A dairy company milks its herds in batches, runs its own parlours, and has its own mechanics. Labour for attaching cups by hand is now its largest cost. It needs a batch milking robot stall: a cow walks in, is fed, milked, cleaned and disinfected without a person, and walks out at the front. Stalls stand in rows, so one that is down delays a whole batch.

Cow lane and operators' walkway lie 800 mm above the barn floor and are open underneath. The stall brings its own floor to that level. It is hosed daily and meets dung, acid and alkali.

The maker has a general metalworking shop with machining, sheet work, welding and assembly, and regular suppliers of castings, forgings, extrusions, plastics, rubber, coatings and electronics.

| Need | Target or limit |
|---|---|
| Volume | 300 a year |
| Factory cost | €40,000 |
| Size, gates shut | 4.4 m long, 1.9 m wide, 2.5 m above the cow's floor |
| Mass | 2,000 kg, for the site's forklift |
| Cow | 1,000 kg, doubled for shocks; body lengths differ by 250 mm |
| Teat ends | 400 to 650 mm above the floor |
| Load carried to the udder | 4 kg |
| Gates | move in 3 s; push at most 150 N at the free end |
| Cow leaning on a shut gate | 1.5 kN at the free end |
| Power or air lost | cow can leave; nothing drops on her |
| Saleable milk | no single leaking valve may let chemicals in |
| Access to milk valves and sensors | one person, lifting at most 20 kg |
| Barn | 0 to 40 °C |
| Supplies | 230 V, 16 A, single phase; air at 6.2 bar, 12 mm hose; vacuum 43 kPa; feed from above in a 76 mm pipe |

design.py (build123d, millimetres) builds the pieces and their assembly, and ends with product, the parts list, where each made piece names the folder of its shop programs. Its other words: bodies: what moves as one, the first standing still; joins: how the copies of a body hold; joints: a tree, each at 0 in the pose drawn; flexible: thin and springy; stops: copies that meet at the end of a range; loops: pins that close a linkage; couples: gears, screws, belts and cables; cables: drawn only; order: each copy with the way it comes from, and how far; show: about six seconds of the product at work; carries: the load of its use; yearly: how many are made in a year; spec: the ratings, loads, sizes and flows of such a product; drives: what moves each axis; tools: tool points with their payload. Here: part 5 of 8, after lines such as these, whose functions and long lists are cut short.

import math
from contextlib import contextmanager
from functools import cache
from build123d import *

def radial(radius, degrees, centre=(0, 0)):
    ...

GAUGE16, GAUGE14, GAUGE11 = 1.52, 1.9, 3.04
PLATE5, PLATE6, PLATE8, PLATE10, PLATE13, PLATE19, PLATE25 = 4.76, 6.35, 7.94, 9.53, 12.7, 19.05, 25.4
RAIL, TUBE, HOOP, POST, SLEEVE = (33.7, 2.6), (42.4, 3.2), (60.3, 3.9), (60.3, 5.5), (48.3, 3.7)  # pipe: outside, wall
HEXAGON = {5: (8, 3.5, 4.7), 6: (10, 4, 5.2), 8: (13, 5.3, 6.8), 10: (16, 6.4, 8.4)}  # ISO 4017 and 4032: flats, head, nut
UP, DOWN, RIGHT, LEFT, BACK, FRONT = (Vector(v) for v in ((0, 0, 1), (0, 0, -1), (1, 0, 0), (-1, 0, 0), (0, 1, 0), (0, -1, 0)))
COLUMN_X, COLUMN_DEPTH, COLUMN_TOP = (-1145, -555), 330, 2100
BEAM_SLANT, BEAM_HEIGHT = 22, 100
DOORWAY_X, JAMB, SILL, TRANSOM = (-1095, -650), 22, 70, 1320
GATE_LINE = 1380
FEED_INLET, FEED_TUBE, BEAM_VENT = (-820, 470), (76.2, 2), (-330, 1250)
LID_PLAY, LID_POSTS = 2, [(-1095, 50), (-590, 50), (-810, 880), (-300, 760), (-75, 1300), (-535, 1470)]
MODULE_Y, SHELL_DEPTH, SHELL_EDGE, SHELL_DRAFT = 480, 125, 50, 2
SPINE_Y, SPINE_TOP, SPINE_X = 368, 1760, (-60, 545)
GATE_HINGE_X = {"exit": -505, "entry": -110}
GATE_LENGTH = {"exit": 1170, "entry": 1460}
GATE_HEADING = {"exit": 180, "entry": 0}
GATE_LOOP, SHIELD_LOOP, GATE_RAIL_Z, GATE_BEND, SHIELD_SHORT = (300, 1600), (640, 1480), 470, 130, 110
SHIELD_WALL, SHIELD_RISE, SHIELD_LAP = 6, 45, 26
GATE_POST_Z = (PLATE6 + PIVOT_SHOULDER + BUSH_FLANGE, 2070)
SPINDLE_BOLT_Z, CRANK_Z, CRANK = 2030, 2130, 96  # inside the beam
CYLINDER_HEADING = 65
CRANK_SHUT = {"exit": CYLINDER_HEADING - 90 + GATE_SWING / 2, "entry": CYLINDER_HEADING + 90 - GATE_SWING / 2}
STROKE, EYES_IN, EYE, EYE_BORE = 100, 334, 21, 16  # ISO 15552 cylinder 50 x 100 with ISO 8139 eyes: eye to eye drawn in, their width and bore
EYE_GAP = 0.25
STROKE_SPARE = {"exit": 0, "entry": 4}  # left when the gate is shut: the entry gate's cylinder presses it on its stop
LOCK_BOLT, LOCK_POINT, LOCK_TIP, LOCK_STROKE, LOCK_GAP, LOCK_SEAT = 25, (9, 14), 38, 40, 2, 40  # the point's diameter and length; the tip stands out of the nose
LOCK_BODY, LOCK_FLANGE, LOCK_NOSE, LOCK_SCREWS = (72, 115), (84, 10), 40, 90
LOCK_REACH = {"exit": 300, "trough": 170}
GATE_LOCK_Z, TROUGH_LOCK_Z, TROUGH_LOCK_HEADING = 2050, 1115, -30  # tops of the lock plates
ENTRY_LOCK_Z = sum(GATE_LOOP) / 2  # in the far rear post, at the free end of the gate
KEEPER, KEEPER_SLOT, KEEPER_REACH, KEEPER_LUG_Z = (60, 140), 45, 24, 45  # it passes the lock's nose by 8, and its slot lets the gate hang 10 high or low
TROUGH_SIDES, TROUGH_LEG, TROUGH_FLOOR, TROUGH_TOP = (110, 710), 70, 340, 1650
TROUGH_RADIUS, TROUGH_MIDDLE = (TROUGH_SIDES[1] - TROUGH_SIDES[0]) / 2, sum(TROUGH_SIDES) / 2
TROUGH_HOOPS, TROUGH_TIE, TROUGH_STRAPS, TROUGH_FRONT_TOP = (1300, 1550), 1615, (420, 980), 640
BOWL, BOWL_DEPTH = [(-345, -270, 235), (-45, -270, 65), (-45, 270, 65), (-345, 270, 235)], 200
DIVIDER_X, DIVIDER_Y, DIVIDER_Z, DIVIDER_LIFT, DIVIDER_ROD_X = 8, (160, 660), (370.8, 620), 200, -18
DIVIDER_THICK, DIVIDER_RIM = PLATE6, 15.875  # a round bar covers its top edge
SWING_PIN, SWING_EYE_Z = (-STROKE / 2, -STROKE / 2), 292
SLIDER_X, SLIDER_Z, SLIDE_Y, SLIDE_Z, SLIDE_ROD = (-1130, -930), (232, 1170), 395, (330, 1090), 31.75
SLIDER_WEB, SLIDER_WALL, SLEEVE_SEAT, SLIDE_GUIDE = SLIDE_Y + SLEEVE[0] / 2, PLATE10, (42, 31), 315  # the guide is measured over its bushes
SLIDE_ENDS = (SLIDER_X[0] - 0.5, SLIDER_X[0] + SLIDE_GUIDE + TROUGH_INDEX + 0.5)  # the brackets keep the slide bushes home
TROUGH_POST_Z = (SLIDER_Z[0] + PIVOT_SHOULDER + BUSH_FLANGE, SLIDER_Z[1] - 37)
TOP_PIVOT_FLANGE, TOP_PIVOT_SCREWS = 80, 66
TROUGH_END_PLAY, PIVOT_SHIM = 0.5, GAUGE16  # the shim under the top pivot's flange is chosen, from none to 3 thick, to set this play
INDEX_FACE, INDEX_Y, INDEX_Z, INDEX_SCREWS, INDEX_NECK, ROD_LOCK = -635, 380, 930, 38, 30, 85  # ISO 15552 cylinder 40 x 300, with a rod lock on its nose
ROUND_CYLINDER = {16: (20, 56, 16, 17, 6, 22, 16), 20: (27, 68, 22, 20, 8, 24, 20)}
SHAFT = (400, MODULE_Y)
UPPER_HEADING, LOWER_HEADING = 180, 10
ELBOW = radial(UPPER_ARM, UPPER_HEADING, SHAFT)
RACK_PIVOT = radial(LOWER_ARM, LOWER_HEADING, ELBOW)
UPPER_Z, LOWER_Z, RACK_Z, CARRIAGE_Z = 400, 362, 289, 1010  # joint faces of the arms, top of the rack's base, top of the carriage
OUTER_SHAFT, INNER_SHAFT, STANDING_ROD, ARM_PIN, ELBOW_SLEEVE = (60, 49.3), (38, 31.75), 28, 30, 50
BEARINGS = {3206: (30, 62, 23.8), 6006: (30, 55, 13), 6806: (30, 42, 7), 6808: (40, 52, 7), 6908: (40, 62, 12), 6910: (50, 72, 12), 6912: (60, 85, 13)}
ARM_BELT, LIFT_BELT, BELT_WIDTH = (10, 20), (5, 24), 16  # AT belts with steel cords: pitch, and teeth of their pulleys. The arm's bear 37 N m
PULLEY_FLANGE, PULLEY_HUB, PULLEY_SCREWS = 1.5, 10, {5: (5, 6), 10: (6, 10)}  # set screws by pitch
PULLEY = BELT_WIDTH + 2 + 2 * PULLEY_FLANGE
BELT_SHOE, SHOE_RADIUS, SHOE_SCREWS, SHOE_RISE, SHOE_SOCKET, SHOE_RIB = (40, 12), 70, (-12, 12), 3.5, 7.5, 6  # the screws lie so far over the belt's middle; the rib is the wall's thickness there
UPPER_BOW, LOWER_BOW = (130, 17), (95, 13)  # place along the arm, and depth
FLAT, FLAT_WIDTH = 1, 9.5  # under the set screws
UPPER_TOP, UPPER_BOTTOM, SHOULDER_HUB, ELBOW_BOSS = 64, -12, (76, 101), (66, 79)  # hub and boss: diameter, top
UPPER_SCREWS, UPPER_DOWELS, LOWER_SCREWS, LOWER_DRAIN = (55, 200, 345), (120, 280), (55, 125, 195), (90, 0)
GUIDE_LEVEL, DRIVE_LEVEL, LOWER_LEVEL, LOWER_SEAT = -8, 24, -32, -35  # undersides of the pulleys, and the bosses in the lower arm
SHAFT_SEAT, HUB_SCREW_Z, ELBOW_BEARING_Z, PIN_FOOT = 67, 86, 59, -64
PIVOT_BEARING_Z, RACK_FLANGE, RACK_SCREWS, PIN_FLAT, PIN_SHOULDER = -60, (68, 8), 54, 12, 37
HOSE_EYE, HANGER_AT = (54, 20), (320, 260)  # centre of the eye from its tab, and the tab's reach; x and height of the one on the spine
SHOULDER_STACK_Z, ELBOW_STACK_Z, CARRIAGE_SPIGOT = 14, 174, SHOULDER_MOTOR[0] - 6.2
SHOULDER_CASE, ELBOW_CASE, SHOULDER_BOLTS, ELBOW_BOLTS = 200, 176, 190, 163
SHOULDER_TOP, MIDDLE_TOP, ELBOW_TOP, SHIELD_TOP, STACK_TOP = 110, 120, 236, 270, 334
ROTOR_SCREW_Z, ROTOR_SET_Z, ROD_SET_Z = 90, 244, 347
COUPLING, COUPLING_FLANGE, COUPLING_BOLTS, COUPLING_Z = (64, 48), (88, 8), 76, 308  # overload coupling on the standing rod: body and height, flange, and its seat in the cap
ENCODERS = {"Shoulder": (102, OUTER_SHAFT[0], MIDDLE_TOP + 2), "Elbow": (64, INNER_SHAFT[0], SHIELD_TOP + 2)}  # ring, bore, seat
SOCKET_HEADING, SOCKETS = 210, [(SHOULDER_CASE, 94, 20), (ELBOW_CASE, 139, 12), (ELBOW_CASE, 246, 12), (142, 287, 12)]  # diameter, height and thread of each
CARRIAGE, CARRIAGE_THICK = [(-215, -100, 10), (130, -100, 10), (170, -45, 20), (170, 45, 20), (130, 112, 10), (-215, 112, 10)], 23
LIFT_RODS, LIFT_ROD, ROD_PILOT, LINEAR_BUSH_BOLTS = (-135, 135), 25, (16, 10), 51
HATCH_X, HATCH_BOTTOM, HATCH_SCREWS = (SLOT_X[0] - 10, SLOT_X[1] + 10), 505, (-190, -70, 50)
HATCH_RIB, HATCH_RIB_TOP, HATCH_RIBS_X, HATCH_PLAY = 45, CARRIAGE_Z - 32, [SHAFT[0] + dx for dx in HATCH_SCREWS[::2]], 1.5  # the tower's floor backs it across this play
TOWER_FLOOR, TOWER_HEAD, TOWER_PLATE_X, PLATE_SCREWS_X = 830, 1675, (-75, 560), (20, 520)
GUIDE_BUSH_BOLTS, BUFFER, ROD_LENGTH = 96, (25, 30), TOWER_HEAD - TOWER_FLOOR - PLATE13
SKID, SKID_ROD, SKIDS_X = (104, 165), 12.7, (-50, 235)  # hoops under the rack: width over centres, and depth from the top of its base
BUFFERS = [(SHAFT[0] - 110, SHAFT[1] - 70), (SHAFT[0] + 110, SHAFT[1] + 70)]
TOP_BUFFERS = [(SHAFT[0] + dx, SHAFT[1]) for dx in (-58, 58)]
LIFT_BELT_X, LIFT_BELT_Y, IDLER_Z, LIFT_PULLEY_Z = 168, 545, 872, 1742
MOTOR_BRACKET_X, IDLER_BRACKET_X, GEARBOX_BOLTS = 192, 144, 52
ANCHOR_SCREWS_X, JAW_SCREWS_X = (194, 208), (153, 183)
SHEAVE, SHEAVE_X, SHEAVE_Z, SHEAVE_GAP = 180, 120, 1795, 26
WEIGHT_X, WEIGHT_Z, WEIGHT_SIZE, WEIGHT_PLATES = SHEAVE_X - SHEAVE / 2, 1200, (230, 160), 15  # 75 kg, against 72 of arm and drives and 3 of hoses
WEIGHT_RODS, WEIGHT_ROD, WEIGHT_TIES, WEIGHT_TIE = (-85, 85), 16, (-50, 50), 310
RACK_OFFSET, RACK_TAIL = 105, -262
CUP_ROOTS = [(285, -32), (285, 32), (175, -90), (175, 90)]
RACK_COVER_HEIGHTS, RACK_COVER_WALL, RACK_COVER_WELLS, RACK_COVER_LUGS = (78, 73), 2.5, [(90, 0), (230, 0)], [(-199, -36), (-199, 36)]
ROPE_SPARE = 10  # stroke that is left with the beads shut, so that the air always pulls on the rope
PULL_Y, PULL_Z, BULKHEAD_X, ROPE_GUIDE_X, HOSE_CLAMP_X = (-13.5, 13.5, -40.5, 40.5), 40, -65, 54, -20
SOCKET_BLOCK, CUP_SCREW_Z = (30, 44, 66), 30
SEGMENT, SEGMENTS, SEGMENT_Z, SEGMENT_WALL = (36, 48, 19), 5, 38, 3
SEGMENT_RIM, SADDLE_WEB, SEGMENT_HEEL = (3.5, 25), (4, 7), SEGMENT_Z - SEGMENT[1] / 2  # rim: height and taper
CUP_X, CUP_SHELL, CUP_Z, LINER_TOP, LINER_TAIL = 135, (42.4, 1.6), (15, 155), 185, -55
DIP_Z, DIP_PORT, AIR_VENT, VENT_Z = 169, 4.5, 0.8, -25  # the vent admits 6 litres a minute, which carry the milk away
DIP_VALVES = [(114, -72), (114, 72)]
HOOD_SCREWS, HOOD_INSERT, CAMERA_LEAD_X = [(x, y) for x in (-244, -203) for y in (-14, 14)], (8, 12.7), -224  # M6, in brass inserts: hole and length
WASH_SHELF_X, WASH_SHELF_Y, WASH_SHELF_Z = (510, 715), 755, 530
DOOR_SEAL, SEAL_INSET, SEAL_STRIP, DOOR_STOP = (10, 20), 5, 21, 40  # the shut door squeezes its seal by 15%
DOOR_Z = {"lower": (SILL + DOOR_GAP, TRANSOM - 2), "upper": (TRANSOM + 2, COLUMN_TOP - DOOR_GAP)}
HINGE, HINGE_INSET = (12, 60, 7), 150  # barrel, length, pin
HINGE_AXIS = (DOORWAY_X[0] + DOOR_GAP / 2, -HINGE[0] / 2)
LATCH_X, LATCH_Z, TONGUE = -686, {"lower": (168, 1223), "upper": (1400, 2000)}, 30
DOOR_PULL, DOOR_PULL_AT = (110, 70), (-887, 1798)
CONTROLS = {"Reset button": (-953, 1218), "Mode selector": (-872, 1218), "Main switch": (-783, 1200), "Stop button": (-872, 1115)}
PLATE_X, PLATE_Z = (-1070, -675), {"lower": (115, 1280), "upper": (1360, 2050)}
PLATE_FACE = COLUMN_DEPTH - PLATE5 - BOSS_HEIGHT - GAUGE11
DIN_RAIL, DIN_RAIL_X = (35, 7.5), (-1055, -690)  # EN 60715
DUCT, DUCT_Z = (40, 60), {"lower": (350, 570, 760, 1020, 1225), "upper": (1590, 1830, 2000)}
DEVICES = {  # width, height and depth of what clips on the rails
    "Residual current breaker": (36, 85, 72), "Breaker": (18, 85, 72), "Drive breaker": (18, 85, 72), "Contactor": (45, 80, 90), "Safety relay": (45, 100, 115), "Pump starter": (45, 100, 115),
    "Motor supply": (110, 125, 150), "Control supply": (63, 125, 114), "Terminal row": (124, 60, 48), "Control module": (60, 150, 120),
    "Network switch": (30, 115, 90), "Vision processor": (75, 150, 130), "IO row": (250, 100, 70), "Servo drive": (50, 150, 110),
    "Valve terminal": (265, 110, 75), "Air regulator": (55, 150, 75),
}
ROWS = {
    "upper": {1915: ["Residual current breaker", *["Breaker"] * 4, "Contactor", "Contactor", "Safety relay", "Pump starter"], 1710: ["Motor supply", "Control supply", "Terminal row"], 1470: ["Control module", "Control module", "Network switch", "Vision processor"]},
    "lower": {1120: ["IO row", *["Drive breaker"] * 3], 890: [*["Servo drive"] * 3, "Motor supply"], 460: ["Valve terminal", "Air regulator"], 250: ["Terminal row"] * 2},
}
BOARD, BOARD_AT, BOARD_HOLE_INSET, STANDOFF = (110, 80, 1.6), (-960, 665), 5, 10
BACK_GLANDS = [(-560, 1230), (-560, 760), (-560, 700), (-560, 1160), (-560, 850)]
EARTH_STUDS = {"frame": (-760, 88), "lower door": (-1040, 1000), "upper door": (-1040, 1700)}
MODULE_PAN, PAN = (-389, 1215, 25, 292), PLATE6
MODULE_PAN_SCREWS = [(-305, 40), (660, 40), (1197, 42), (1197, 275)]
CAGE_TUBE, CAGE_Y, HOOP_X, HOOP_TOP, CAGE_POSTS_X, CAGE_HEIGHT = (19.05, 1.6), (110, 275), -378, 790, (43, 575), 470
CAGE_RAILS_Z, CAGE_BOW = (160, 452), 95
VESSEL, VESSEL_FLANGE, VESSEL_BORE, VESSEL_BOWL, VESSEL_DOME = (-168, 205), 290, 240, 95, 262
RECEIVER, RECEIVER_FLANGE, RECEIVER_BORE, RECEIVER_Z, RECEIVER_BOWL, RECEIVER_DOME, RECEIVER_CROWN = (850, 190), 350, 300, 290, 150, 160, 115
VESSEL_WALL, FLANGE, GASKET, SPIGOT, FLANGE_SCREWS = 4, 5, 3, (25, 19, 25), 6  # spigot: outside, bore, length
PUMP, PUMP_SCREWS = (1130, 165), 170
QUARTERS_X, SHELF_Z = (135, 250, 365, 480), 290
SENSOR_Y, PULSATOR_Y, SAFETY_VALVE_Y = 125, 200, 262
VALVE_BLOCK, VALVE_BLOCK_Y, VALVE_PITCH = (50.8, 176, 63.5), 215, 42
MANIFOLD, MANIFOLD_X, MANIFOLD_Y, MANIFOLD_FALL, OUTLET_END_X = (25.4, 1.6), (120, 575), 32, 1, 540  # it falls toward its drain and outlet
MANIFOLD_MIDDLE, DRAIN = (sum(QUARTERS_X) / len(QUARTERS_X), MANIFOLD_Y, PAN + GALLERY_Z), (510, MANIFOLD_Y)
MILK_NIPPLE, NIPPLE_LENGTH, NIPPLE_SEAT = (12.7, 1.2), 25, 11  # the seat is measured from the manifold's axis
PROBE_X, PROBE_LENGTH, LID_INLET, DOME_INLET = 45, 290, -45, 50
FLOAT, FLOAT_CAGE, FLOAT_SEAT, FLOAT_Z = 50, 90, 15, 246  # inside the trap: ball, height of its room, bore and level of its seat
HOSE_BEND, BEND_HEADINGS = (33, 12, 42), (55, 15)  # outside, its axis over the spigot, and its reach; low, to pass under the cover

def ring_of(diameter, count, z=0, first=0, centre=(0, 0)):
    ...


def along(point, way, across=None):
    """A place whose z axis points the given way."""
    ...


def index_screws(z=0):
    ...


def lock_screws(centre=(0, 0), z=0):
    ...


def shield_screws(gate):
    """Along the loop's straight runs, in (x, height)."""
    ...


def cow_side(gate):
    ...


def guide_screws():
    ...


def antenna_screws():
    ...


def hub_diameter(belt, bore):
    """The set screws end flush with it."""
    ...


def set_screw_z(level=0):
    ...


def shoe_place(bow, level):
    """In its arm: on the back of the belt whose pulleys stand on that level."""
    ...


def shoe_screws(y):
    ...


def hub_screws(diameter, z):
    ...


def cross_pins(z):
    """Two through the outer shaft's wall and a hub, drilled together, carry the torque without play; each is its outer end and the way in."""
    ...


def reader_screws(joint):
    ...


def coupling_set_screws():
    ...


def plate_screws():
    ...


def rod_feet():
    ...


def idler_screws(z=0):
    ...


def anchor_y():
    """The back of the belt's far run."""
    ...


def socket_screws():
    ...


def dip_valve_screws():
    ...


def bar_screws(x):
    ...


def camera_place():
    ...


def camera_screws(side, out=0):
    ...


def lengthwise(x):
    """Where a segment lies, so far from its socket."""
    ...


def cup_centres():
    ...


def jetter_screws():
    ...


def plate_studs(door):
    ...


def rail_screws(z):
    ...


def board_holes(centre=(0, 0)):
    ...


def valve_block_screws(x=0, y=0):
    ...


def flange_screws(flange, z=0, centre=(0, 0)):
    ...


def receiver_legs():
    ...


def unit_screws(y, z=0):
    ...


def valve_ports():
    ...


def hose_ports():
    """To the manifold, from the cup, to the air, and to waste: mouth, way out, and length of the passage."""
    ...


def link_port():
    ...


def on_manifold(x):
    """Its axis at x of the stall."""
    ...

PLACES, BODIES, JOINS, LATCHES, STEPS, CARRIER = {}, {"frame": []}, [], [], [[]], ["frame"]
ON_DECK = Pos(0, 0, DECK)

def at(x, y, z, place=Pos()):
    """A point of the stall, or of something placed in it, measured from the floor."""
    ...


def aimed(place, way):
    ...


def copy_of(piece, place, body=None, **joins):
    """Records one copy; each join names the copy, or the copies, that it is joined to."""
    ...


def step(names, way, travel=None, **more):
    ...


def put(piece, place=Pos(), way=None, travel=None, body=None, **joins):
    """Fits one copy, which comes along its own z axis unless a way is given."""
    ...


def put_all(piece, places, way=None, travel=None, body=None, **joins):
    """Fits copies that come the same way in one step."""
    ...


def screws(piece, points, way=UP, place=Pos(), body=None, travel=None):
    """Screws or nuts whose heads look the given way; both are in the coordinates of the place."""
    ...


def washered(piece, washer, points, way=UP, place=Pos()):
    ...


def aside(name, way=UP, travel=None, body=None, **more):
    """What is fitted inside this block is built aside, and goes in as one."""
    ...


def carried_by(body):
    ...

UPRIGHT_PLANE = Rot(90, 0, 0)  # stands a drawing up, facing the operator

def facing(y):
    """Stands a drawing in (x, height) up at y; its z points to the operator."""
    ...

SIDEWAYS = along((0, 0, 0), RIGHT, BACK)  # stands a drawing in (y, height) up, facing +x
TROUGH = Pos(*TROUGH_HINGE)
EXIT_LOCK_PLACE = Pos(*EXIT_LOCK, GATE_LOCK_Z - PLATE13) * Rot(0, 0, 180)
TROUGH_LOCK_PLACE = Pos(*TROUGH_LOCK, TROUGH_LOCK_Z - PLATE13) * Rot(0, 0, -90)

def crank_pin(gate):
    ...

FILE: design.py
def barrel_pin(gate):
    return radial(STROKE_SPARE[gate] - EYES_IN - STROKE, CYLINDER_HEADING, crank_pin(gate))


def weld_gate_mounts(foot, post, beam):
    floor = COLUMN_TOP + GAUGE11
    put_all("Pivot pin", [Pos(x, GATE_LINE, PLATE6) for x in GATE_HINGE_X.values()], travel=60, weld=foot)
    put_all("Spindle housing", [Pos(x, GATE_LINE, floor) for x in GATE_HINGE_X.values()], weld=beam)
    for gate in GATE_HINGE_X:
        pad = put("Boss pad", Pos(*barrel_pin(gate), floor) * Rot(0, 0, CYLINDER_HEADING), weld=beam)
        put("Beam boss", Pos(*barrel_pin(gate), floor + PLATE6), weld=pad)
    put("Gate lock plate", Pos(0, 0, GATE_LOCK_Z), FRONT, weld=post)


def fit_lock(name, place):
    """Under a plate."""
    step([copy_of("Lock barrel", place), copy_of("Lock bolt", place, f"{name} lock")], DOWN)
    screws("Cap screw M8x20", lock_screws(z=-LOCK_FLANGE[1]), DOWN, place, travel=160)


def fit_lock_arm(piece, place, reach, post):
    arm = put(piece, place, weld=post)
    put("Lock seat", place * Pos(reach, 0, LOCK_GAP), travel=30, weld=arm)


def swing_cylinder(name, rear, front, z, heading):
    """A cylinder between two pins."""
    with_eye = lambda point: Pos(*point, z) * Rot(0, 0, heading)
    return [copy_of("Swing barrel", with_eye(rear), f"{name} barrel"), copy_of("Swing rod", with_eye(front), f"{name} rod")]


def lay_out_gate(gate):
    hinge, title = Pos(GATE_HINGE_X[gate], GATE_LINE), gate.capitalize()
    place, out = hinge * Rot(0, 0, GATE_HEADING[gate]), Vector(*radial(1, GATE_HEADING[gate]))
    length, middle = GATE_LENGTH[gate], sum(SHIELD_LOOP) / 2
    put("Post bush", hinge * Pos(0, 0, GATE_POST_Z[0]), UP)
    if gate == "exit":
        fit_lock(gate, EXIT_LOCK_PLACE)
    drawn_back = {BODIES[f"{gate} lock"][0]: [LOCK_STROKE, 0, 0] if gate == "entry" else [0, 0, -LOCK_STROKE]}
    with aside(f"{gate} gate", None, body=f"{gate} gate", path=[[0, 0, 26], [0, 400, 0]], aside=drawn_back):
        post = put("Gate post", place)
        inner = put(f"{title} shield loop", place, out, weld=post)
        rail = put(f"{title} rail", place * along((0, 0, GATE_RAIL_Z), RIGHT, UP), out, weld=post)
        links = put_all("Gate link", [place * along((length - SHIELD_SHORT, 0, middle + dz), RIGHT, UP) for dz in (-200, 200)], weld=inner)
        loop = put(f"{title} loop", place, out, weld=[post, rail, *links])
        if gate == "exit":
            fit_lock_arm("Exit lock arm", hinge * Pos(0, 0, GATE_LOCK_Z) * Rot(0, 0, -90), LOCK_REACH[gate], post)
        else:
            lugs = put_all("Keeper lug", [place * Pos(length, 0, ENTRY_LOCK_Z + side * KEEPER_LUG_Z) for side in (-1, 1)], out, weld=loop)
            put("Gate keeper", place * along((length + TUBE[0] / 2 + KEEPER_REACH + PLATE13, 0, ENTRY_LOCK_Z), LEFT, BACK), out, weld=lugs)
        side = cow_side(gate)
        put(f"{title} shield", place * Pos(side * (RAIL[0] / 2)) * UPRIGHT_PLANE, FRONT)
        washered("Button screw M6x12", "Shield washer", [Vector(x, 0, z) + side * (RAIL[0] / 2 + SHIELD_WALL) for x, z in shield_screws(gate)], side, place)
    put("Spindle bush", hinge * Pos(0, 0, COLUMN_TOP + GAUGE11 + 20), press=f"Spindle housing-{list(GATE_HINGE_X).index(gate) + 1}")
    put("Gate collar", hinge * Pos(0, 0, GATE_POST_Z[1]), BACK, 200)
    with carried_by(f"{gate} gate"):
        with aside(f"{gate} crank"):
            spindle = put("Gate spindle", hinge * Pos(0, 0, CRANK_Z))
            put("Crank", hinge * Pos(0, 0, CRANK_Z) * Rot(0, 0, CRANK_SHUT[gate]), weld=spindle)
        screws("Bolt M10x75", [(0, POST[0] / 2, SPINDLE_BOLT_Z)], BACK, hinge)
        screws("Nut M10", [(0, -POST[0] / 2, SPINDLE_BOLT_Z)], FRONT, hinge)
    seat = CRANK_Z + PLATE10
    step(swing_cylinder(gate, barrel_pin(gate), crank_pin(gate), seat + EYE_GAP + EYE / 2, CYLINDER_HEADING), UP)
    screws("Eye screw", [(*barrel_pin(gate), seat)])
    screws("Eye screw", [(*crank_pin(gate), seat)], body=f"{gate} gate")


def close_beam():
    top = COLUMN_TOP + BEAM_HEIGHT
    put("Beam lid", Pos(0, 0, COLUMN_TOP))
    washered("Button screw M6x12", "Large washer M6", [(*p, top) for p in LID_POSTS])
    put("Feed collar", Pos(*FEED_INLET, top), press="Feed inlet-1")
    put("Beam vent", Pos(*BEAM_VENT, top), travel=30)


def weld_trough_mounts(back):
    put_all("Slide bracket", [Pos(x, 0, z) * SIDEWAYS for x in (SLIDE_ENDS[0] - PLATE10, SLIDE_ENDS[1]) for z in SLIDE_Z], BACK, weld=back)
    put("Index bracket", Pos(INDEX_FACE, INDEX_Y, INDEX_Z) * SIDEWAYS, BACK, weld=back)


def lay_out_trough():
    index = Pos(INDEX_FACE, INDEX_Y, INDEX_Z) * SIDEWAYS
    step([copy_of("Index barrel", index), copy_of("Index rod", index, "trough slider")], LEFT)
    step([copy_of("Cap screw M6x20", index * Pos(p)) for p in index_screws(PLATE10)], None, path=[[70, 0, 0], [0, 1300, 0]])
    rod_pin, barrel_end = SWING_PIN, (SWING_PIN[0], SWING_PIN[1] + EYES_IN + STROKE)
    eye_low, eye_high = SWING_EYE_Z - EYE / 2 - EYE_GAP, SWING_EYE_Z + EYE / 2 + EYE_GAP
    with aside("trough slider", BACK, 500, "trough slider"):
        slider = put("Trough slider")
        sleeves = put_all("Slide sleeve", [along((SLIDER_X[0], SLIDE_Y, z), RIGHT) for z in SLIDE_Z], FRONT, weld=slider)
        put("Pivot pin", TROUGH * Pos(0, 0, SLIDER_Z[0]), travel=60, weld=slider)
        put("Slider boss", TROUGH * Pos(*rod_pin, SLIDER_Z[0]), travel=60, weld=slider)
        put("Trough lock plate", Pos(0, 0, TROUGH_LOCK_Z), BACK, weld=slider)
        for sleeve, z in zip(sleeves, SLIDE_Z):
            put("Slide bush", along((SLIDER_X[0] + 4, SLIDE_Y, z), RIGHT), LEFT, press=sleeve)
            put("Slide bush", along((SLIDER_X[0] + SLIDE_GUIDE - 4, SLIDE_Y, z), LEFT), RIGHT, press=sleeve)
        put_all("Slide rod", [along((SLIDE_ENDS[0], SLIDE_Y, z), RIGHT) for z in SLIDE_Z], body="frame")
    screws("Bolt M10x25", [(SLIDE_ENDS[0] - PLATE10, SLIDE_Y, z) for z in SLIDE_Z], LEFT)
    screws("Bolt M10x25", [(SLIDE_ENDS[1] + PLATE10, SLIDE_Y, z) for z in SLIDE_Z], RIGHT)
    with carried_by("trough slider"):
        fit_lock("trough", TROUGH_LOCK_PLACE)
        step([copy_of("Index lug", Pos(0, 0, INDEX_Z), weld=slider)], None, path=[[30, 0, 0], [0, 1300, 0]])
        screws("Index nut", [(0, 0, INDEX_NECK + PLATE10)], UP, index)
        put("Post bush", TROUGH * Pos(0, 0, TROUGH_POST_Z[0]))
    with aside("trough", None, body="trough", path=[[0, 0, 26], [0, 60, 0], [-900, 0, 0]], aside={BODIES["trough lock"][0]: [0, 0, -LOCK_STROKE]}):
        near = put("Trough upright", TROUGH * Pos(0, TROUGH_SIDES[0]))
        tie = put("Trough tie", TROUGH * along((0, TROUGH_SIDES[0], TROUGH_TIE), BACK, UP), weld=near)
        far = put("Trough upright", TROUGH * Pos(0, TROUGH_SIDES[1]), BACK, weld=tie)
        for upright, y in zip((near, far), TROUGH_SIDES):
            put("Upright cap", TROUGH * Pos(0, y, TROUGH_TOP), weld=upright)
        floor = put("Trough floor", TROUGH * Pos(0, 0, TROUGH_FLOOR), DOWN, weld=[near, far])
        put("Bowl", TROUGH * Pos(0, TROUGH_MIDDLE, TROUGH_FLOOR + GAUGE11 + BOWL_DEPTH) * Rot(180, 0, 0), RIGHT, weld=floor)
        hoops = put_all("Trough hoop", [TROUGH * Pos(0, 0, z) for z in TROUGH_HOOPS], LEFT, weld=[near, far])
        put("Trough sheet", TROUGH, LEFT, weld=[floor, hoops[0]])
        straps = put_all("Trough strap", [TROUGH * Pos(0, 0, z) * SIDEWAYS for z in TROUGH_STRAPS], FRONT, weld=near)
        post = put("Trough post", TROUGH, FRONT, weld=straps)
        front = TROUGH * Pos(TUBE[0] / 2, 0, 0) * SIDEWAYS
        put("Trough front", front, weld=[near, far, floor])
        pad = put("Boss pad", TROUGH * Pos(*barrel_end, TROUGH_FLOOR - PLATE6) * Rot(0, 0, -90), DOWN, weld=floor)
        put("Trough boss", TROUGH * along((*barrel_end, TROUGH_FLOOR - PLATE6), DOWN), weld=pad)
        fit_lock_arm("Lock arm", TROUGH * Pos(0, 0, TROUGH_LOCK_Z) * Rot(0, 0, TROUGH_LOCK_HEADING), LOCK_REACH["trough"], post)
        put("Post bush", TROUGH * along((0, 0, TROUGH_POST_Z[1]), DOWN), UP)
        put("Near divider guide", TROUGH * Pos(0, DIVIDER_Y[0]), travel=500)
        put("Far divider guide", TROUGH * Pos(0, DIVIDER_Y[1]), travel=500)
        screws("Button screw M5x16", [(*p, GAUGE11) for p in guide_screws()], UP, front)
        put("Antenna", front * Pos(0, 0, GAUGE11))
        screws("Cap screw M5x16", [(*p, GAUGE11 + 8) for p in antenna_screws()], UP, front)
        step([copy_of("Nut M5", front * along(p, DOWN)) for p in antenna_screws()], None, path=[[-48, 0, 0], [0, 0, TROUGH_TOP]])
        lifter = TROUGH * Pos(DIVIDER_ROD_X, TROUGH_MIDDLE, TROUGH_FLOOR)
        step([copy_of("Divider barrel", lifter), copy_of("Divider rod", lifter, "divider")], DOWN)
        put("Nose nut", lifter * Pos(0, 0, GAUGE11), travel=400)
        with carried_by("divider"):
            lug = lifter * Pos(0, 0, DIVIDER_Z[0] - TROUGH_FLOOR)
            screws("Nut M8", [(0, 0, -HEXAGON[8][2])], UP, lug, travel=400)
            with aside("divider", travel=500):
                plate = put("Divider", TROUGH * Pos(DIVIDER_X, 0, 0) * SIDEWAYS)
                put("Divider lug", lug, LEFT, weld=plate)
                put("Divider rim", TROUGH * along((DIVIDER_X + DIVIDER_THICK / 2, TROUGH_MIDDLE, DIVIDER_Z[1] + DIVIDER_RIM / 2), BACK), UP, weld=plate)
            screws("Nut M8", [(0, 0, PLATE5)], UP, lug, travel=400)
    seat = TROUGH * Pos(0, 0, SLIDER_Z[1] + SLIDER_WALL)
    top = seat * Pos(0, 0, PIVOT_SHIM)
    put("Pivot shim", seat, travel=20, body="trough slider")
    put("Top pivot", top, travel=80, body="trough slider")
    screws("Cap screw M6x16", ring_of(TOP_PIVOT_SCREWS, 3, 8, 90), UP, top, "trough slider")
    step(swing_cylinder("trough", *(tuple((TROUGH * Pos(*p)).position)[:2] for p in (barrel_end, rod_pin)), SWING_EYE_Z, -90), LEFT)
    step([copy_of("Eye screw", TROUGH * Pos(*rod_pin, eye_low), "trough slider")], None, path=[[0, 0, 45], [-500, 0, 0]])
    screws("Eye screw", [(*barrel_end, eye_high)], DOWN, TROUGH, "trough")


UPPER = Pos(*SHAFT, UPPER_Z) * Rot(0, 0, UPPER_HEADING)
LOWER = Pos(*ELBOW, LOWER_Z) * Rot(0, 0, LOWER_HEADING)
STACK = Pos(*SHAFT, CARRIAGE_Z)
ELBOW_EYE = LOWER * Pos(0, 0, PIN_FOOT - 8)
HANGER = along((HANGER_AT[0], SPINE_Y + PLATE5, HANGER_AT[1]), FRONT, RIGHT)


def bearing(number, place, shaft, housing, way=None):
    """Shaft and housing are (copy, body)."""
    rings = [copy_of(f"Bearing {number} {ring}", place, body, press=copy) for ring, (copy, body) in (("inner", shaft), ("outer", housing))]
    step(rings, way or aimed(place, UP))


def sleeved_bearing(number, sleeve, place, shaft, housing, way=UP):
    """Pressed onto its sleeve on the bench. The sleeve slides along the shaft and is set with retaining compound."""
    with aside(f"{sleeve.lower()} {len(PLACES.get(sleeve, [])) + 1}", way):
        bearing(number, place, (put(sleeve, place, body=shaft[1], glue=shaft[0]), shaft[1]), housing)


def fit_pulley(piece, place, bore, body, belt=ARM_BELT, comes=None):
    """Its set screws stand on the shaft's flats."""
    size, length = PULLEY_SCREWS[belt[0]]
    put(piece, place, comes, body=body)
    for way in (RIGHT, BACK):
        screws(f"Set screw M{size}x{length}", [way * (hub_diameter(belt, bore) / 2) + UP * set_screw_z()], way, place, body)


def fit_belt(piece, place, body):
    name = copy_of(piece, place, body)
    step([name], None, in_place="wound")


def fit_arm_belt(piece, arm, level, body):
    fit_belt(piece, arm * Pos(0, 0, level + PULLEY / 2), body)


def fit_belt_shoe(arm, bow, level, opening):
    """The screws' tips stand in the cones of its sockets; they are run in with threadlocker until the belt's run sounds its note."""
    place = arm * shoe_place(bow, level)
    screws("Set screw M6x20", shoe_screws(BELT_SHOE[1] - SHOE_SOCKET - 0.49 + 20), BACK, place)
    step([copy_of("Belt shoe", place)], None, path=[list(aimed(place, FRONT * (SHOE_SOCKET + 1))), list(opening * 70)])


def fit_hose_eye(place, way, **joins):
    put("Hose eye", place, way, **joins)
    put("Eye grommet", place * along((0, HOSE_EYE[1], -HOSE_EYE[0]), BACK), travel=30)


def fit_cross_pins(place, z, hub):
    for point, way in cross_pins(z):
        put("Cross pin", place * along(point, way), -aimed(place, way), 25, "upper arm", press=[hub, "Outer shaft-1"])


def lay_out_lower_arm():
    arm, elbow, pivot = ("Lower arm-1", "lower arm"), Pos(*ELBOW, LOWER_Z), Pos(*RACK_PIVOT, LOWER_Z)
    sleeve, pin = ("Elbow sleeve-1", "guide sleeve"), ("Elbow pin-1", "lower arm")
    with carried_by("lower arm"):
        put("Lower arm", LOWER)
        fit_belt_shoe(LOWER, LOWER_BOW, LOWER_LEVEL, UP)
        put("Elbow pin", elbow, press=arm[0])
        fit_hose_eye(ELBOW_EYE, DOWN)
        screws("Cap screw M8x25", [(0, 0, -GAUGE11)], DOWN, ELBOW_EYE)
        bearing(3206, pivot * Pos(0, 0, PIVOT_BEARING_Z), ("Rack pin-1", "rack"), arm)
        with carried_by("rack"):
            put("Rack pin", pivot, DOWN)
            put("Pulley spacer", pivot * Pos(0, 0, PIVOT_BEARING_Z + BEARINGS[3206][2]))
            put("Rack pulley", pivot * Pos(0, 0, LOWER_LEVEL))
            put("End washer", pivot * Pos(0, 0, LOWER_LEVEL + PULLEY))
            screws("Button screw M6x12", [(0, 0, LOWER_LEVEL + PULLEY + GAUGE11)], UP, pivot)
        with aside("elbow sleeve", body="guide sleeve"):
            foot = elbow * Pos(0, 0, LOWER_LEVEL)
            put("Elbow sleeve", foot)
            bearing(6806, foot, pin, sleeve, DOWN)
            bearing(6806, Pos(*ELBOW, UPPER_Z + GUIDE_LEVEL + PULLEY + PULLEY_HUB - BEARINGS[6806][2]), pin, sleeve)
            fit_pulley("Sleeve pulley", foot, ELBOW_SLEEVE, "guide sleeve")
        fit_arm_belt("Lower guide belt", LOWER, LOWER_LEVEL, "lower arm")
        put("Lower arm lid", LOWER)
        screws("Button screw M5x12", [(x, 0, GAUGE11) for x in LOWER_SCREWS], UP, LOWER)


def lay_out_upper_arm():
    """The belts stay slack until the arm is shut and its bearings are in; then their shoes are screwed in from outside."""
    arm, lid, shoulder, elbow = ("Upper arm-1", "upper arm"), ("Upper arm lid-1", "upper arm"), Pos(*SHAFT, UPPER_Z), Pos(*ELBOW, UPPER_Z)
    with carried_by("upper arm"):
        with aside("upper arm lid"):
            put("Upper arm lid", UPPER)
            put("Elbow seal", elbow * Pos(0, 0, -28), press=lid[0])
            bearing(6910, elbow * Pos(0, 0, -21), ("Elbow sleeve-1", "guide sleeve"), lid)
            sleeved_bearing(6806, "Rod sleeve", shoulder * Pos(0, 0, -19), ("Standing rod-1", "carriage"), lid)
            put_all("Dowel", [UPPER * Pos(x, 0, -10) for x in UPPER_DOWELS], press=lid[0])
        fit_pulley("Sleeve pulley", elbow * Pos(0, 0, GUIDE_LEVEL), ELBOW_SLEEVE, "guide sleeve")
        with aside("standing rod", body="carriage"):
            put("Standing rod", STACK)
            fit_pulley("Standing pulley", shoulder * Pos(0, 0, GUIDE_LEVEL), STANDING_ROD, "carriage", comes=DOWN)
        fit_arm_belt("Upper guide belt", UPPER, GUIDE_LEVEL, "upper arm")
        fit_pulley("Elbow pulley", elbow * Pos(0, 0, DRIVE_LEVEL), ARM_PIN, "lower arm")
        with aside("inner shaft", body="elbow rotor"):
            shaft = put("Inner shaft", STACK)
            fit_pulley("Shaft pulley", shoulder * Pos(0, 0, DRIVE_LEVEL), INNER_SHAFT[0], "elbow rotor", comes=DOWN)
        fit_arm_belt("Elbow belt", UPPER, DRIVE_LEVEL, "upper arm")
        with aside("upper arm casting"):
            put("Upper arm", UPPER)
            for level in (DRIVE_LEVEL, GUIDE_LEVEL):
                fit_belt_shoe(UPPER, UPPER_BOW, level, DOWN)
        screws("Cap screw M6x65", [(x, 0, UPPER_TOP - 6.5) for x in UPPER_SCREWS], UP, UPPER)
        bearing(6006, elbow * Pos(0, 0, ELBOW_BEARING_Z), ("Elbow pin-1", "lower arm"), arm)
        top = ELBOW_BEARING_Z + BEARINGS[6006][2]
        put("End washer", elbow * Pos(0, 0, top), body="lower arm")
        screws("Button screw M6x12", [(0, 0, top + GAUGE11)], UP, elbow, "lower arm")
        put("Elbow cap", elbow * Pos(0, 0, ELBOW_BOSS[1]), press=arm[0])
        sleeved_bearing(6808, "Shaft sleeve", shoulder * Pos(0, 0, SHAFT_SEAT - BEARINGS[6808][2]), (shaft, "elbow rotor"), arm)
        put("Outer shaft", STACK)
        for point, way in hub_screws(SHOULDER_HUB[0], HUB_SCREW_Z):
            screws("Button screw M6x16", [point], way, UPPER)
        fit_cross_pins(UPPER, HUB_SCREW_Z, arm[0])


def screw_rods(z, way):
    washered("Cap screw M8x20", "Large washer M8", [(*p, z) for p in rod_feet()[:2]], way)
    screws("Cap screw M8x30", [(*p, z) for p in rod_feet()[2:]], way)


def lay_out_tower_floor():
    top = TOWER_FLOOR + PLATE13
    with aside("tower floor"):
        put("Tower floor", Pos(0, 0, TOWER_FLOOR))
        put("Belt shim", Pos(IDLER_BRACKET_X + PLATE13 / 2, LIFT_BELT_Y, top))
        idler = Pos(IDLER_BRACKET_X, LIFT_BELT_Y, IDLER_Z) * SIDEWAYS
        put("Idler bracket", idler, UP)
        screws("Cap screw M6x25", idler_screws(TOWER_FLOOR), DOWN)
        put("Lift idler", along((LIFT_BELT_X - PULLEY / 2, LIFT_BELT_Y, IDLER_Z), RIGHT, UP), body="lift idler")
        screws("Idler screw", [(0, 0, PLATE13)], UP, idler)
        bush = put("Guide bush", Pos(*SHAFT, top))
        put("Shaft wiper", Pos(*SHAFT, top - 30), DOWN, press=bush)
        washered("Cap screw M6x25", "Washer M6", ring_of(GUIDE_BUSH_BOLTS, 4, top + 12, 45, SHAFT))
        put_all("Buffer", [Pos(*p, top) for p in BUFFERS])
        put_all("Lift rod", [Pos(*p, top) for p in rod_feet()[:2]])
        put_all("Weight rod", [Pos(*p, top) for p in rod_feet()[2:]])
        screw_rods(TOWER_FLOOR, DOWN)
    weight, height = Pos(WEIGHT_X, MODULE_Y, WEIGHT_Z), WEIGHT_PLATES * PLATE19
    with aside("counterweight", body="counterweight"):
        plates = [put("Weight plate", weight * Pos(0, 0, k * PLATE19)) for k in range(WEIGHT_PLATES)]
        put_all("Tie rod", [weight * Pos(0, dy + 10, (height + WEIGHT_TIE) / 2) for dy in WEIGHT_TIES], travel=WEIGHT_TIE)
        screws("Nut M10", [(0, dy + 10, 0) for dy in WEIGHT_TIES], DOWN, weight)
        screws("Nut M10", [(0, dy + 10, height) for dy in WEIGHT_TIES], UP, weight)
        put_all("Weight bush", [weight * Pos(dx, 0, height) for dx in WEIGHT_RODS], press=plates[-1])
        put_all("Weight bush", [weight * along((dx, 0, 0), DOWN) for dx in WEIGHT_RODS], press=plates[0])
        put("Eye bolt", weight * Pos(0, 0, height))


def fit_encoder(joint, body):
    ring, bore, z = ENCODERS[joint]
    step([copy_of(f"{joint} encoder ring", STACK * Pos(0, 0, z), body), copy_of(f"{joint} encoder reader", STACK * Pos(ring / 2, 0, z))], UP)
    for way in (LEFT, BACK):
        screws("Set screw M4x6", [way * (bore / 2 + 6) + UP * (z + 14)], way, STACK, body)
    screws("Cap screw M3x16", [(x, y, z + 10) for x, y, _ in reader_screws(joint)], UP, STACK)


def lay_out_drive_stack():
    outer, inner, level = ("Outer shaft-1", "upper arm"), ("Inner shaft-1", "elbow rotor"), lambda z: STACK * Pos(0, 0, z)
    with carried_by("carriage"):
        with aside("carriage"):
            carriage = put("Carriage", STACK)
            put("Shoulder seal", level(-19), press=carriage)
            bearing(6912, level(-11), outer, (carriage, "carriage"))
            for dx in LIFT_RODS:
                put("Linear bush", STACK * Pos(dx, 0))
                screws("Cap screw M5x16", ring_of(LINEAR_BUSH_BOLTS, 4, 8, 45, (dx, 0)), UP, STACK)
            put("Eye bolt", Pos(SHEAVE_X + SHEAVE / 2, MODULE_Y, CARRIAGE_Z))
        hub = put("Shoulder hub", STACK, body="upper arm")
        for point, way in hub_screws(84, ROTOR_SCREW_Z):
            screws("Cap screw M6x20", [point], way, STACK, "upper arm")
        fit_cross_pins(STACK, ROTOR_SCREW_Z, hub)
        housing = put("Shoulder housing", STACK)
        screws("Cap screw M5x35", ring_of(SHOULDER_BOLTS, 6, -CARRIAGE_THICK), DOWN, STACK)
        step([copy_of("Shoulder stator", level(SHOULDER_STACK_Z), glue=housing), copy_of("Shoulder rotor", level(SHOULDER_STACK_Z), "upper arm", glue=hub)], UP)
        with aside("middle shield"):
            shield = put("Middle shield", STACK)
            bearing(6912, level(SHOULDER_TOP - 4), outer, (shield, "carriage"), DOWN)
        fit_encoder("Shoulder", "upper arm")
        housing = put("Elbow housing", STACK)
        screws("Cap screw M5x30", ring_of(SHOULDER_BOLTS, 6, MIDDLE_TOP + 10), UP, STACK)
        sleeved_bearing(6908, "Shaft sleeve", level(ELBOW_STACK_Z - 22), inner, (housing, "carriage"))
        hub = put("Elbow hub", STACK, body="elbow rotor")
        for way in (RIGHT, BACK):
            screws("Set screw M6x10", [way * (INNER_SHAFT[0] / 2 - FLAT + 10) + UP * ROTOR_SET_Z], way, STACK, "elbow rotor")
        step([copy_of("Elbow stator", level(ELBOW_STACK_Z), glue=housing), copy_of("Elbow rotor", level(ELBOW_STACK_Z), "elbow rotor", glue=hub)], UP)
        with aside("top shield"):
            shield = put("Top shield", STACK)
            sleeved_bearing(6908, "Shaft sleeve", level(SHIELD_TOP - 14), inner, (shield, "carriage"), DOWN)
        fit_encoder("Elbow", "elbow rotor")
        put("Drive cap", STACK)
        screws("Cap screw M5x55", ring_of(ELBOW_BOLTS, 6, SHIELD_TOP + 8), UP, STACK)
        put("Overload coupling", level(COUPLING_Z))
        screws("Cap screw M5x16", ring_of(COUPLING_BOLTS, 4, COUPLING_FLANGE[1], 45), UP, level(COUPLING_Z), travel=45)
        for point, way in coupling_set_screws():
            screws("Set screw M6x10", [point], way, level(COUPLING_Z))
        for piece, sockets in (("Power socket", SOCKETS[:1]), ("Socket", SOCKETS[1:])):
            screws(piece, [(*radial(diameter / 2, SOCKET_HEADING), z) for diameter, z, _ in sockets], Vector(*radial(1, SOCKET_HEADING)), STACK)


def lay_out_tower_head():
    motor = along((MOTOR_BRACKET_X + PLATE10, LIFT_BELT_Y, LIFT_PULLEY_Z), LEFT, FRONT)
    sheave = Pos(SHEAVE_X, MODULE_Y, SHEAVE_Z) * UPRIGHT_PLANE
    with aside("tower head"):
        head = put("Tower head", Pos(0, 0, TOWER_HEAD))
        put("Motor bracket", motor, UP, weld=head)
        put("Tapped cheek", sheave * Pos(0, 0, -SHEAVE_GAP / 2 - PLATE10), UP, weld=head)
        put("Plain cheek", sheave * Pos(0, 0, SHEAVE_GAP / 2), UP, weld=head)
        step([copy_of("Lift motor", motor), copy_of("Lift motor shaft", motor, "lift pulley")], RIGHT)
        screws("Cap screw M5x20", ring_of(GEARBOX_BOLTS, 4, PLATE10, 45), UP, motor)
        pulley = along((LIFT_BELT_X - PULLEY / 2, LIFT_BELT_Y, LIFT_PULLEY_Z), RIGHT, BACK)
        fit_pulley("Lift pulley", pulley, 14, "lift pulley", LIFT_BELT, LEFT)
        put_all("Buffer", [along((*p, TOWER_HEAD), DOWN) for p in TOP_BUFFERS])
    screw_rods(TOWER_HEAD + PLATE13, UP)
    put("Sheave", sheave, UP, body="sheave")
    screws("Sheave screw", [(0, 0, -SHEAVE_GAP / 2)], UP, sheave)
    fit_belt("Lift belt", along((LIFT_BELT_X, LIFT_BELT_Y, IDLER_Z), RIGHT, UP), "frame")
    with carried_by("carriage"):
        clamp = Pos(0, anchor_y(), CARRIAGE_Z)
        put("Belt anchor", clamp, BACK)
        screws("Cap screw M5x50", [(x, 6, 38.1) for x in ANCHOR_SCREWS_X], UP, clamp)
        put("Belt jaw", clamp, UP, 60)
        screws("Cap screw M5x25", [(x, 12.7, 19) for x in JAW_SCREWS_X], BACK, clamp)
        back = SHAFT[1] + CARRIAGE[-1][1]
        hatch = facing(back + GAUGE11)
        with aside("hatch", BACK):
            sheet = put("Hatch", hatch)
            put_all("Hatch rib", [Pos(x, back) * SIDEWAYS for x in HATCH_RIBS_X], FRONT, weld=sheet)
        screws("Button screw M6x12", [(SHAFT[0] + dx, CARRIAGE_Z - CARRIAGE_THICK / 2) for dx in HATCH_SCREWS], DOWN, hatch)


def lay_out_arm():
    with aside("arm and drives", BACK, 600):
        lay_out_lower_arm()
        lay_out_upper_arm()
        lay_out_tower_floor()
        lay_out_drive_stack()
        lay_out_tower_head()
        lay_out_rack()
    screws("Cap screw M6x16", plate_screws(), UP, facing(SPINE_Y))


RACK = Pos(RACK_PIVOT[0], RACK_PIVOT[1] + RACK_OFFSET, RACK_Z)
CUP_ARMS = [RACK * Pos(*root) for root in CUP_ROOTS]


def weld_wash_shelf(spine):
    put("Wash shelf", Pos(0, 0, WASH_SHELF_Z), BACK, weld=spine)
    put_all("Jetter", [Pos(*p, WASH_SHELF_Z) for p in cup_centres()], DOWN)
    screws("Cap screw M5x12", jetter_screws(), UP, Pos(0, 0, WASH_SHELF_Z + GAUGE11))


def beads(number):
    """The bodies on one rope, from the socket outward."""
    return [*(f"bead {number}{letter}" for letter in "abcde"), f"cup {number}"]


def lay_out_cup(number, arm):
    cup, saddle = arm * Pos(CUP_X, 0), arm * lengthwise(SEGMENTS * SEGMENT[2])
    for k, bead in enumerate(beads(number)[:-1]):
        put("Cup segment", arm * lengthwise(k * SEGMENT[2]), body=bead)
    with aside(f"cup {number}", RIGHT, body=f"cup {number}"):
        shell = put("Cup shell", cup)
        foot = put("Cup foot", cup, DOWN, weld=shell)
        put("Pulse nipple", cup, LEFT, 20, weld=foot)
        put("Cup boss", arm * along((CUP_X - CUP_SHELL[0] / 2, 0, CUP_SCREW_Z), LEFT), weld=shell)
        collar = put("Cup collar", cup)
        put("Liner", cup, press=shell)
        put("Mouthpiece", cup, travel=30, press=collar)
        put("Dip nozzle", cup * along((-29, 0, DIP_Z), LEFT), press=collar)
        put("Cup saddle", saddle, LEFT)
        screws("Button screw M6x12", [(0, CUP_SCREW_Z - SEGMENT_Z, SADDLE_WEB[0])], DOWN, saddle)


def lay_out_rack():
    under = lambda points: [(*p, -PLATE10) for p in points]
    with aside("rack", DOWN, body="rack"):
        base = put("Rack base", RACK)
        put_all("Rack skid", [RACK * Pos(x, 0) for x in SKIDS_X], DOWN, weld=base)
        put("Bulkhead", RACK)
        screws("Cap screw M6x12", [(*p, PLATE5) for p in bar_screws(BULKHEAD_X + 20)], UP, RACK)
        put("Hose clamp", RACK * Pos(HOSE_CLAMP_X, 0) * SIDEWAYS, DOWN)
        screws("Cap screw M5x20", [(HOSE_CLAMP_X, y) for y in (-52, 52)], UP, RACK)
        for number, y in enumerate(PULL_Y, 1):
            nose = RACK * along((BULKHEAD_X, y, PULL_Z), RIGHT)
            rod = nose * Pos(0, 0, ROPE_SPARE)
            step([copy_of("Rope barrel", nose), copy_of("Rope rod", rod, f"rope {number}")], LEFT)
            put("Rope terminal", rod * Pos(0, 0, ROUND_CYLINDER[16][5]), travel=30, body=f"rope {number}")
        put("Rope guide", RACK * Pos(ROPE_GUIDE_X, 0))
        screws("Cap screw M5x20", under(bar_screws(ROPE_GUIDE_X)), DOWN, RACK)
        put_all("Cup socket", CUP_ARMS)
        screws("Tapping screw 4.2x19", under(socket_screws()), DOWN, RACK)
        put_all("Dip valve", [RACK * along(p, DOWN, RIGHT) for p in under(DIP_VALVES)])
        screws("Cap screw M5x20", dip_valve_screws(), UP, RACK)
        put("Rack cover", RACK)
        screws("Cap screw M5x10", [(*p, RACK_COVER_WALL) for p in RACK_COVER_WELLS + RACK_COVER_LUGS], UP, RACK, travel=90)
        with aside("camera"):
            hood = put("Camera hood", RACK)
            put_all("Hood insert", [RACK * Pos(*p) for p in HOOD_SCREWS], DOWN, 20, press=hood)
            put("Camera", RACK * camera_place())
            for side in (-1, 1):
                screws("Button screw M4x10", camera_screws(side, 3.3), BACK * side, RACK * camera_place())
        screws("Cap screw M6x20", under(HOOD_SCREWS), DOWN, RACK)
        for number, arm in enumerate(CUP_ARMS, 1):
            lay_out_cup(number, arm)
    screws("Cap screw M6x16", ring_of(RACK_SCREWS, 4, -PLATE10, 45, (0, -RACK_OFFSET)), DOWN, RACK, "rack")


MOUNTED = {}  # where each device's left edge meets the middle of its rail


def earth_place(body):
    """On the inside of the sheet; the lug points down."""
    x, z = EARTH_STUDS[body]
    return along((x, COLUMN_DEPTH - PLATE5, z), FRONT, DOWN) if body == "frame" else along((x, GAUGE14, z), BACK, DOWN)


def fit_earth(body, sheet):
    place = earth_place(body)
    put("Earth stud", place, travel=30, weld=sheet)
    put("Earth lug", place * Pos(0, 0, 2), travel=30)
    screws("Nut M6", [(0, 0, 3)], UP, place)


def weld_into_column(back):
    fit_earth("frame", back)
    put_all("Shell boss", [along((x, COLUMN_DEPTH - PLATE5, z), FRONT) for door in PLATE_Z for x, z in plate_studs(door)], travel=30, weld=back)
    weld_trough_mounts(back)
    screws("Gland", [(x, COLUMN_DEPTH, z) for x, z in BACK_GLANDS], BACK)

def lay_out_plate(door):
    face = facing(PLATE_FACE)
    with aside(f"{door} plate", FRONT):
        put(f"{door.capitalize()} plate", face)
        for z, devices in ROWS[door].items():
            rail, x = put("DIN rail", face * Pos(0, z)), DIN_RAIL_X[0] + 18
            screws("Button screw M5x8", [(*p, 1) for p in rail_screws(z)], UP, face)
            for device in devices:
                MOUNTED[put(device, face * Pos(x, z), snap=rail)] = (x, z)
                x += DEVICES[device][0] + (1 if DEVICES[device][0] < 40 else 8)
        put_all("Duct", [face * Pos(0, z) for z in DUCT_Z[door]])
        screws("Button screw M5x8", [(*p, 1.5) for z in DUCT_Z[door] for p in rail_screws(z)], UP, face)
        if door == "lower":
            screws("Standoff", board_holes(BOARD_AT), UP, face)
            put("Valve board", face * Pos(*BOARD_AT, STANDOFF))
            screws("Cap screw M3x6", [(*p, STANDOFF + BOARD[2]) for p in board_holes(BOARD_AT)], UP, face)
    screws("Button screw M6x12", plate_studs(door), UP, face)


def fit_latch(name, place, wall):
    """Its tongue points along the place's x."""
    housing, spindle = copy_of("Latch housing", place), copy_of("Latch spindle", place, name)
    step([housing, spindle], aimed(place, UP))
    screws("Fixing ring", [(0, 0, -wall)], DOWN, place)
    put("Latch tongue", place, aimed(place, DOWN), body=name)
    screws("Button screw M6x12", [(0, 0, -JAMB - 4)], DOWN, place, name)
    LATCHES.append(joint(name, "hinge", CARRIER[-1], at(0, 0, 0, place), aimed(place, UP), holds_by=[spindle, housing]))


def door_latches(door):
    return [f"{door} latch {n}" for n in (1, 2)]


def lay_out_door(door):
    """The door is hooked behind the right seal strip and swung home; then its hinges are welded to the left jamb."""
    face, title = facing(0), door.capitalize()
    hinges = [Pos(*HINGE_AXIS, z) for z in (DOOR_Z[door][0] + HINGE_INSET, DOOR_Z[door][1] - HINGE_INSET)]
    swing = {"at": at(DOORWAY_X[1] - SEAL_STRIP, JAMB, 0), "axis": [0, 0, 1], "angle": 5}
    with aside(f"{door} door", None, body=f"{door} door", turn=swing, path=[[-17, -1.5, 0], [0, -200, 0]]):
        leaf = put(f"{title} door", face)
        put_all("Hinge top", hinges, FRONT, weld=leaf)
        put_all("Hinge bottom", hinges, DOWN, 30, body="frame", weld="Column left-1")
        fit_earth(f"{door} door", leaf)
        for name, z in zip(door_latches(door), LATCH_Z[door]):
            fit_latch(name, face * Pos(LATCH_X, z), GAUGE14)
        put(f"{title} door seal", face, BACK, glue=leaf)
        if door == "upper":
            put("Door pull", face * Pos(*DOOR_PULL_AT), snap=leaf)
            return
        put("Stop plate", face * Pos(*CONTROLS["Stop button"]))
        for control, point in CONTROLS.items():
            place = face * Pos(*point, control == "Stop button")
            head = put(control, place)
            screws("Fixing ring", [(*point, -GAUGE14)], DOWN, face)
            put("Main contacts" if control == "Main switch" else "Contact block", place, BACK, snap=head)


def lay_out_cabinet():
    for door in DOOR_Z:
        lay_out_plate(door)
    for door in DOOR_Z:
        lay_out_door(door)


SHELF_LEVELS = [z + CAGE_TUBE[0] / 2 + PLATE6 for z in CAGE_RAILS_Z]
PROBE_AT = (RECEIVER[0] + PROBE_X, RECEIVER[1], RECEIVER_Z + FLANGE + RECEIVER_DOME + 10)


def fit_vessel(name, place, flange, bowl, lid):
    put(bowl, place * along((0, 0, FLANGE), DOWN, RIGHT), UP, 30 if name == "Vessel" else None)
    put(f"{name} gasket", place * Pos(0, 0, FLANGE - GASKET / 2))
    if lid == "Amber dome":
        fit_dome(place * Pos(0, 0, FLANGE))
    else:
        put(lid, place * Pos(0, 0, FLANGE))
    washered("Cap screw M6x20", "Washer M6", flange_screws(flange, 2 * FLANGE), UP, place)


def fit_dome(place):
    with aside("trap dome"):
        dome = put("Amber dome", place)
        step([copy_of("Float cage", place * Pos(0, 0, FLOAT_Z), press=dome), copy_of("Float", place * Pos(0, 0, FLOAT_Z - FLOAT_CAGE + FLOAT / 2), "float")], DOWN, 300)
        for bend in hose_bends():
            put("Hose bend", bend, travel=40, press=dome)


def hose_bends():
    top = SHELF_LEVELS[1] + FLANGE + VESSEL_DOME + SPIGOT[2]
    return [Pos(VESSEL[0] + dx, VESSEL[1], top) * Rot(0, 0, heading) for dx, heading in zip((0, DOME_INLET), BEND_HEADINGS)]


def lay_out_milking_module():
    with aside("milking module", None, path=[[0, 0, 15], [0, -450, 0]]):
        base = put("Module pan")
        hoop = put("Cage hoop", Pos(HOOP_X, 0), weld=base)
        rails = put_all("Cage rail", [Pos(0, 0, z) for z in CAGE_RAILS_Z], RIGHT, weld=hoop)
        posts = [put("Cage post", Pos(x, y, PAN), RIGHT, weld=[base, *(rails if (x, y) == (CAGE_POSTS_X[0], CAGE_Y[0]) else [])]) for x in CAGE_POSTS_X for y in CAGE_Y]
        for post, place in zip(posts, PLACES["Cage post"]):
            put("Cage cap", ON_DECK.inverse() * place * Pos(0, 0, CAGE_HEIGHT), weld=post)
        for level, lid in zip(SHELF_LEVELS, ("Amber bowl", "Amber dome")):
            put("Vessel shelf", Pos(0, 0, level), FRONT, weld=[hoop, *posts[:2]])
            fit_vessel("Vessel", Pos(*VESSEL, level), VESSEL_FLANGE, "Amber bowl", lid)
        legs = put_all("Receiver leg", [Pos(*p, PAN) for p in receiver_legs()], weld=base)
        put("Receiver shelf", Pos(0, 0, RECEIVER_Z), weld=legs)
        fit_vessel("Receiver", Pos(*RECEIVER, RECEIVER_Z), RECEIVER_FLANGE, "Receiver bowl", "Receiver lid")
        put("Level probe", Pos(*PROBE_AT), travel=PROBE_LENGTH + 10)
        put("Milk pump", Pos(*PUMP, PAN), RIGHT)
        screws("Bolt M6x14", ring_of(PUMP_SCREWS, 4, PAN + 8, 45, PUMP))
        with aside("manifold"):
            tube = put("Manifold", on_manifold(0) * SIDEWAYS)
            put_all("Milk nipple", [on_manifold(x) * along((0, NIPPLE_SEAT, 0), BACK) for x in QUARTERS_X], weld=tube)
            drain = put("Milk nipple", on_manifold(DRAIN[0]) * along((0, 0, -NIPPLE_SEAT), DOWN), weld=tube)
            heel = (on_manifold(MANIFOLD_X[0]) * Pos(0, 0, -MANIFOLD[0] / 2)).position.X
            put("Blind end", Pos(heel - GAUGE11, MANIFOLD_Y, PAN) * SIDEWAYS, LEFT, weld=[tube, base])
            put("Outlet end", Pos(OUTLET_END_X - GAUGE11 / 2, MANIFOLD_Y, PAN) * SIDEWAYS, aimed(on_manifold(0), RIGHT), weld=[tube, base])
        for x in QUARTERS_X:
            place = Pos(x, VALVE_BLOCK_Y, PAN)
            with aside(f"valve set at {x}"):
                put("Valve block", place)
                screws("Gallery plug", [link_port()], FRONT, place)
                outlet, *others = hose_ports()
                screws("Hose tail", [outlet[0]], outlet[1], place)
                for (point, way, _), tail in zip(others, (UP, DOWN, DOWN)):
                    put("Hose elbow", place * along(point, way, tail), travel=35)
            washered("Cap screw M5x70", "Washer M5", [(*p, VALVE_BLOCK[2]) for p in valve_block_screws()], UP, place)
            screws("Milk valve", valve_ports(), UP, place)
        put("Unit shelf", Pos(0, 0, SHELF_Z), weld=posts)
        for unit, y in (("Milk sensor", SENSOR_Y), ("Pulsator", PULSATOR_Y), ("Safety valve", SAFETY_VALVE_Y)):
            put_all(unit, [Pos(x, y, SHELF_Z) for x in QUARTERS_X])
            screws("Cap screw M5x10", unit_screws(y, SHELF_Z + 5))
    screws("Bolt M6x12", [(*p, PAN) for p in MODULE_PAN_SCREWS], travel=70)
    put("Drain valve", on_manifold(DRAIN[0]) * Pos(0, 0, -NIPPLE_SEAT - NIPPLE_LENGTH), aimed(on_manifold(0), DOWN), 40, press=drain)
